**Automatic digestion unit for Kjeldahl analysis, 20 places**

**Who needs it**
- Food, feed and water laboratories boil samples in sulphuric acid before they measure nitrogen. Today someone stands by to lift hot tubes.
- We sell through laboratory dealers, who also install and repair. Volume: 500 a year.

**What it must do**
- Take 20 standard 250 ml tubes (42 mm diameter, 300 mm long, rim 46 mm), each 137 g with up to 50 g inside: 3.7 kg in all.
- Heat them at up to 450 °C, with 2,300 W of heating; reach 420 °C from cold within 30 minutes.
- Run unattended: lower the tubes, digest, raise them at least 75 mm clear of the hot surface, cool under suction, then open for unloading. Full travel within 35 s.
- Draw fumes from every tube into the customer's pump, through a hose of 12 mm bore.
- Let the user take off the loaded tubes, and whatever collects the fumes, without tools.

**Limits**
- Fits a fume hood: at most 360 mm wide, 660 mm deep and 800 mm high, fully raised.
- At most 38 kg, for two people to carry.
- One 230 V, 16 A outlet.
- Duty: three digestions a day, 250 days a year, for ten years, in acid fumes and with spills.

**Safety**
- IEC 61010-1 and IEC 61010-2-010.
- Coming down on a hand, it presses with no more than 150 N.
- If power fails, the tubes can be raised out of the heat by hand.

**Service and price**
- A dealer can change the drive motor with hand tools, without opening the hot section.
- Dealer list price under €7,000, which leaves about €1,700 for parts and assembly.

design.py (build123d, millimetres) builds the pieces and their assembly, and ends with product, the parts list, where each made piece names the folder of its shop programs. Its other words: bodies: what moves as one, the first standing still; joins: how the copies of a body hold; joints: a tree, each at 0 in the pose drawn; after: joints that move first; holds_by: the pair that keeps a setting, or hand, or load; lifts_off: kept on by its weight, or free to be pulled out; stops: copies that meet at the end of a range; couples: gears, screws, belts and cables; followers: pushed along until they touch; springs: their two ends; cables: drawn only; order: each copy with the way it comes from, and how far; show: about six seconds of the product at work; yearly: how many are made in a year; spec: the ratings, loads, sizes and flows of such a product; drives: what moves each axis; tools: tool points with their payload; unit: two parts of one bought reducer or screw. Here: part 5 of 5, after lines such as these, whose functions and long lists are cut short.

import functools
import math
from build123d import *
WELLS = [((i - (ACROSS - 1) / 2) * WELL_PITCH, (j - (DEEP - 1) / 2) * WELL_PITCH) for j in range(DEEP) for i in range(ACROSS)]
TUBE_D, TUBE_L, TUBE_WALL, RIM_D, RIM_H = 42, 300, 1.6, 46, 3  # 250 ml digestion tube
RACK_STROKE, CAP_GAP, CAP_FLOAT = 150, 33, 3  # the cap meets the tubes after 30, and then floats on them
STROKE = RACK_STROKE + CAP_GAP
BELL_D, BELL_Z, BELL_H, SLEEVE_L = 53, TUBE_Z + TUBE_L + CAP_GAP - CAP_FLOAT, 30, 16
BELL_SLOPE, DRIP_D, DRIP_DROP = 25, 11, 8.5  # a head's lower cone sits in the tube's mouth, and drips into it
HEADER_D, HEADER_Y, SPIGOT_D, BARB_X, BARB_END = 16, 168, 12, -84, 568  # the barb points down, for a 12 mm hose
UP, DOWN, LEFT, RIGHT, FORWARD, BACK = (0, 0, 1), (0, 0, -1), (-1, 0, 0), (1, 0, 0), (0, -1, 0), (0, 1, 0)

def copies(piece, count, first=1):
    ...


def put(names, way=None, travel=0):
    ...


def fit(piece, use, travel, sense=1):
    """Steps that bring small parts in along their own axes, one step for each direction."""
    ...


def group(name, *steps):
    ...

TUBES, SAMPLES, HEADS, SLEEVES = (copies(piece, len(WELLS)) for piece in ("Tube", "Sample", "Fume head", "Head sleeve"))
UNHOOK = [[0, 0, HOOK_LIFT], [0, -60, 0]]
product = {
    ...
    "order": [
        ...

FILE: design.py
        group("slide cover", put("Slide cover-1"), fit("Clinch nut M4", "lid", 4)),
        put("@slide cover", UP, 150), *fit("Screw M4x6", "lid", 8),
        group("rack", put("Rack side-1"), put("Rack rear-1", RIGHT, 10), put("Rack top-1", UP, 20), put("Rack side-2", RIGHT, 10), put("Rack hook bar-1", BACK, 10),
              put("Rack guide plate-1", FORWARD, 290), put("Rack front-1", FORWARD, 22), fit("Rivet", "rack", 6), put("Handle-1", LEFT, 10), put("Handle-2", RIGHT, 10), fit("Screw M5x10", "rack handle", 12)),
        {"put": ["@rack"], "path": UNHOOK},
        put(TUBES, UP, TUBE_L), put(SAMPLES, UP, TUBE_L),
        *[group(f"collector {k}", put(f"Collector-{k}"), put(SLEEVES[2 * k - 2::4] + SLEEVES[2 * k - 1::4], DOWN, 10), put(HEADS[2 * k - 2::4] + HEADS[2 * k - 1::4], DOWN, 10),
                put(f"Outlet sleeve-{k}", BACK, 10)) for k in (1, 2)],
        group("glass", put("Outlet header-1"), put("@collector 1", FORWARD, 12), put("@collector 2", FORWARD, 12)),
        group("cap", put("Cap frame-1"), put("Cap valance-1", FORWARD, 5), put("Cap hook bar-1", BACK, 10), put("Tray rail-1", LEFT, 5), put("Tray rail-2", RIGHT, 5), put("Handle-3", UP, 10), fit("Screw M5x10", "cap handle", 12),
              put(copies("Collector clip", 4) + copies("Header clip", 2), DOWN, 100), fit("Screw M4x8", "clip", 10), fit("Nut M4", "clip", 90), put("@glass", DOWN, 90)),
        {"put": ["@cap"], "path": UNHOOK},
    ],
    "show": [
        {"move": {"lift": -CAP_GAP}, "seconds": 0.8},  # the cap settles on the tubes
        {"move": {"lift": -STROKE}, "seconds": 2},  # the tubes sink into the wells
        {"light": True, "seconds": 0.8},  # digestion
        {"move": {"lift": -CAP_GAP}, "seconds": 2},  # cooling under suction
        {"move": {"lift": 0}, "seconds": 0.8},  # the cap parts from the tubes
    ],
    "spec": {
        "size": [322, 584, 690],
        "grams": 30800,
        "volts": 230,
        "watts": 2300,
        "hot": {"Heater-1": 530, "Heater-2": 530},  # the sheaths, 80 above the block
        "work": [{"drive": "lift", "by": "motor", "out": "lift", "travel": STROKE, "newtons": 340, "rated": 560}],
        "flows": [{"of": "air", "bar": 0.1, "in": [*WELLS[0], BELL_Z - DRIP_DROP + 3], "out": [BARB_X, HEADER_Y, BARB_END + 3], "bore": 4}],
    },
}
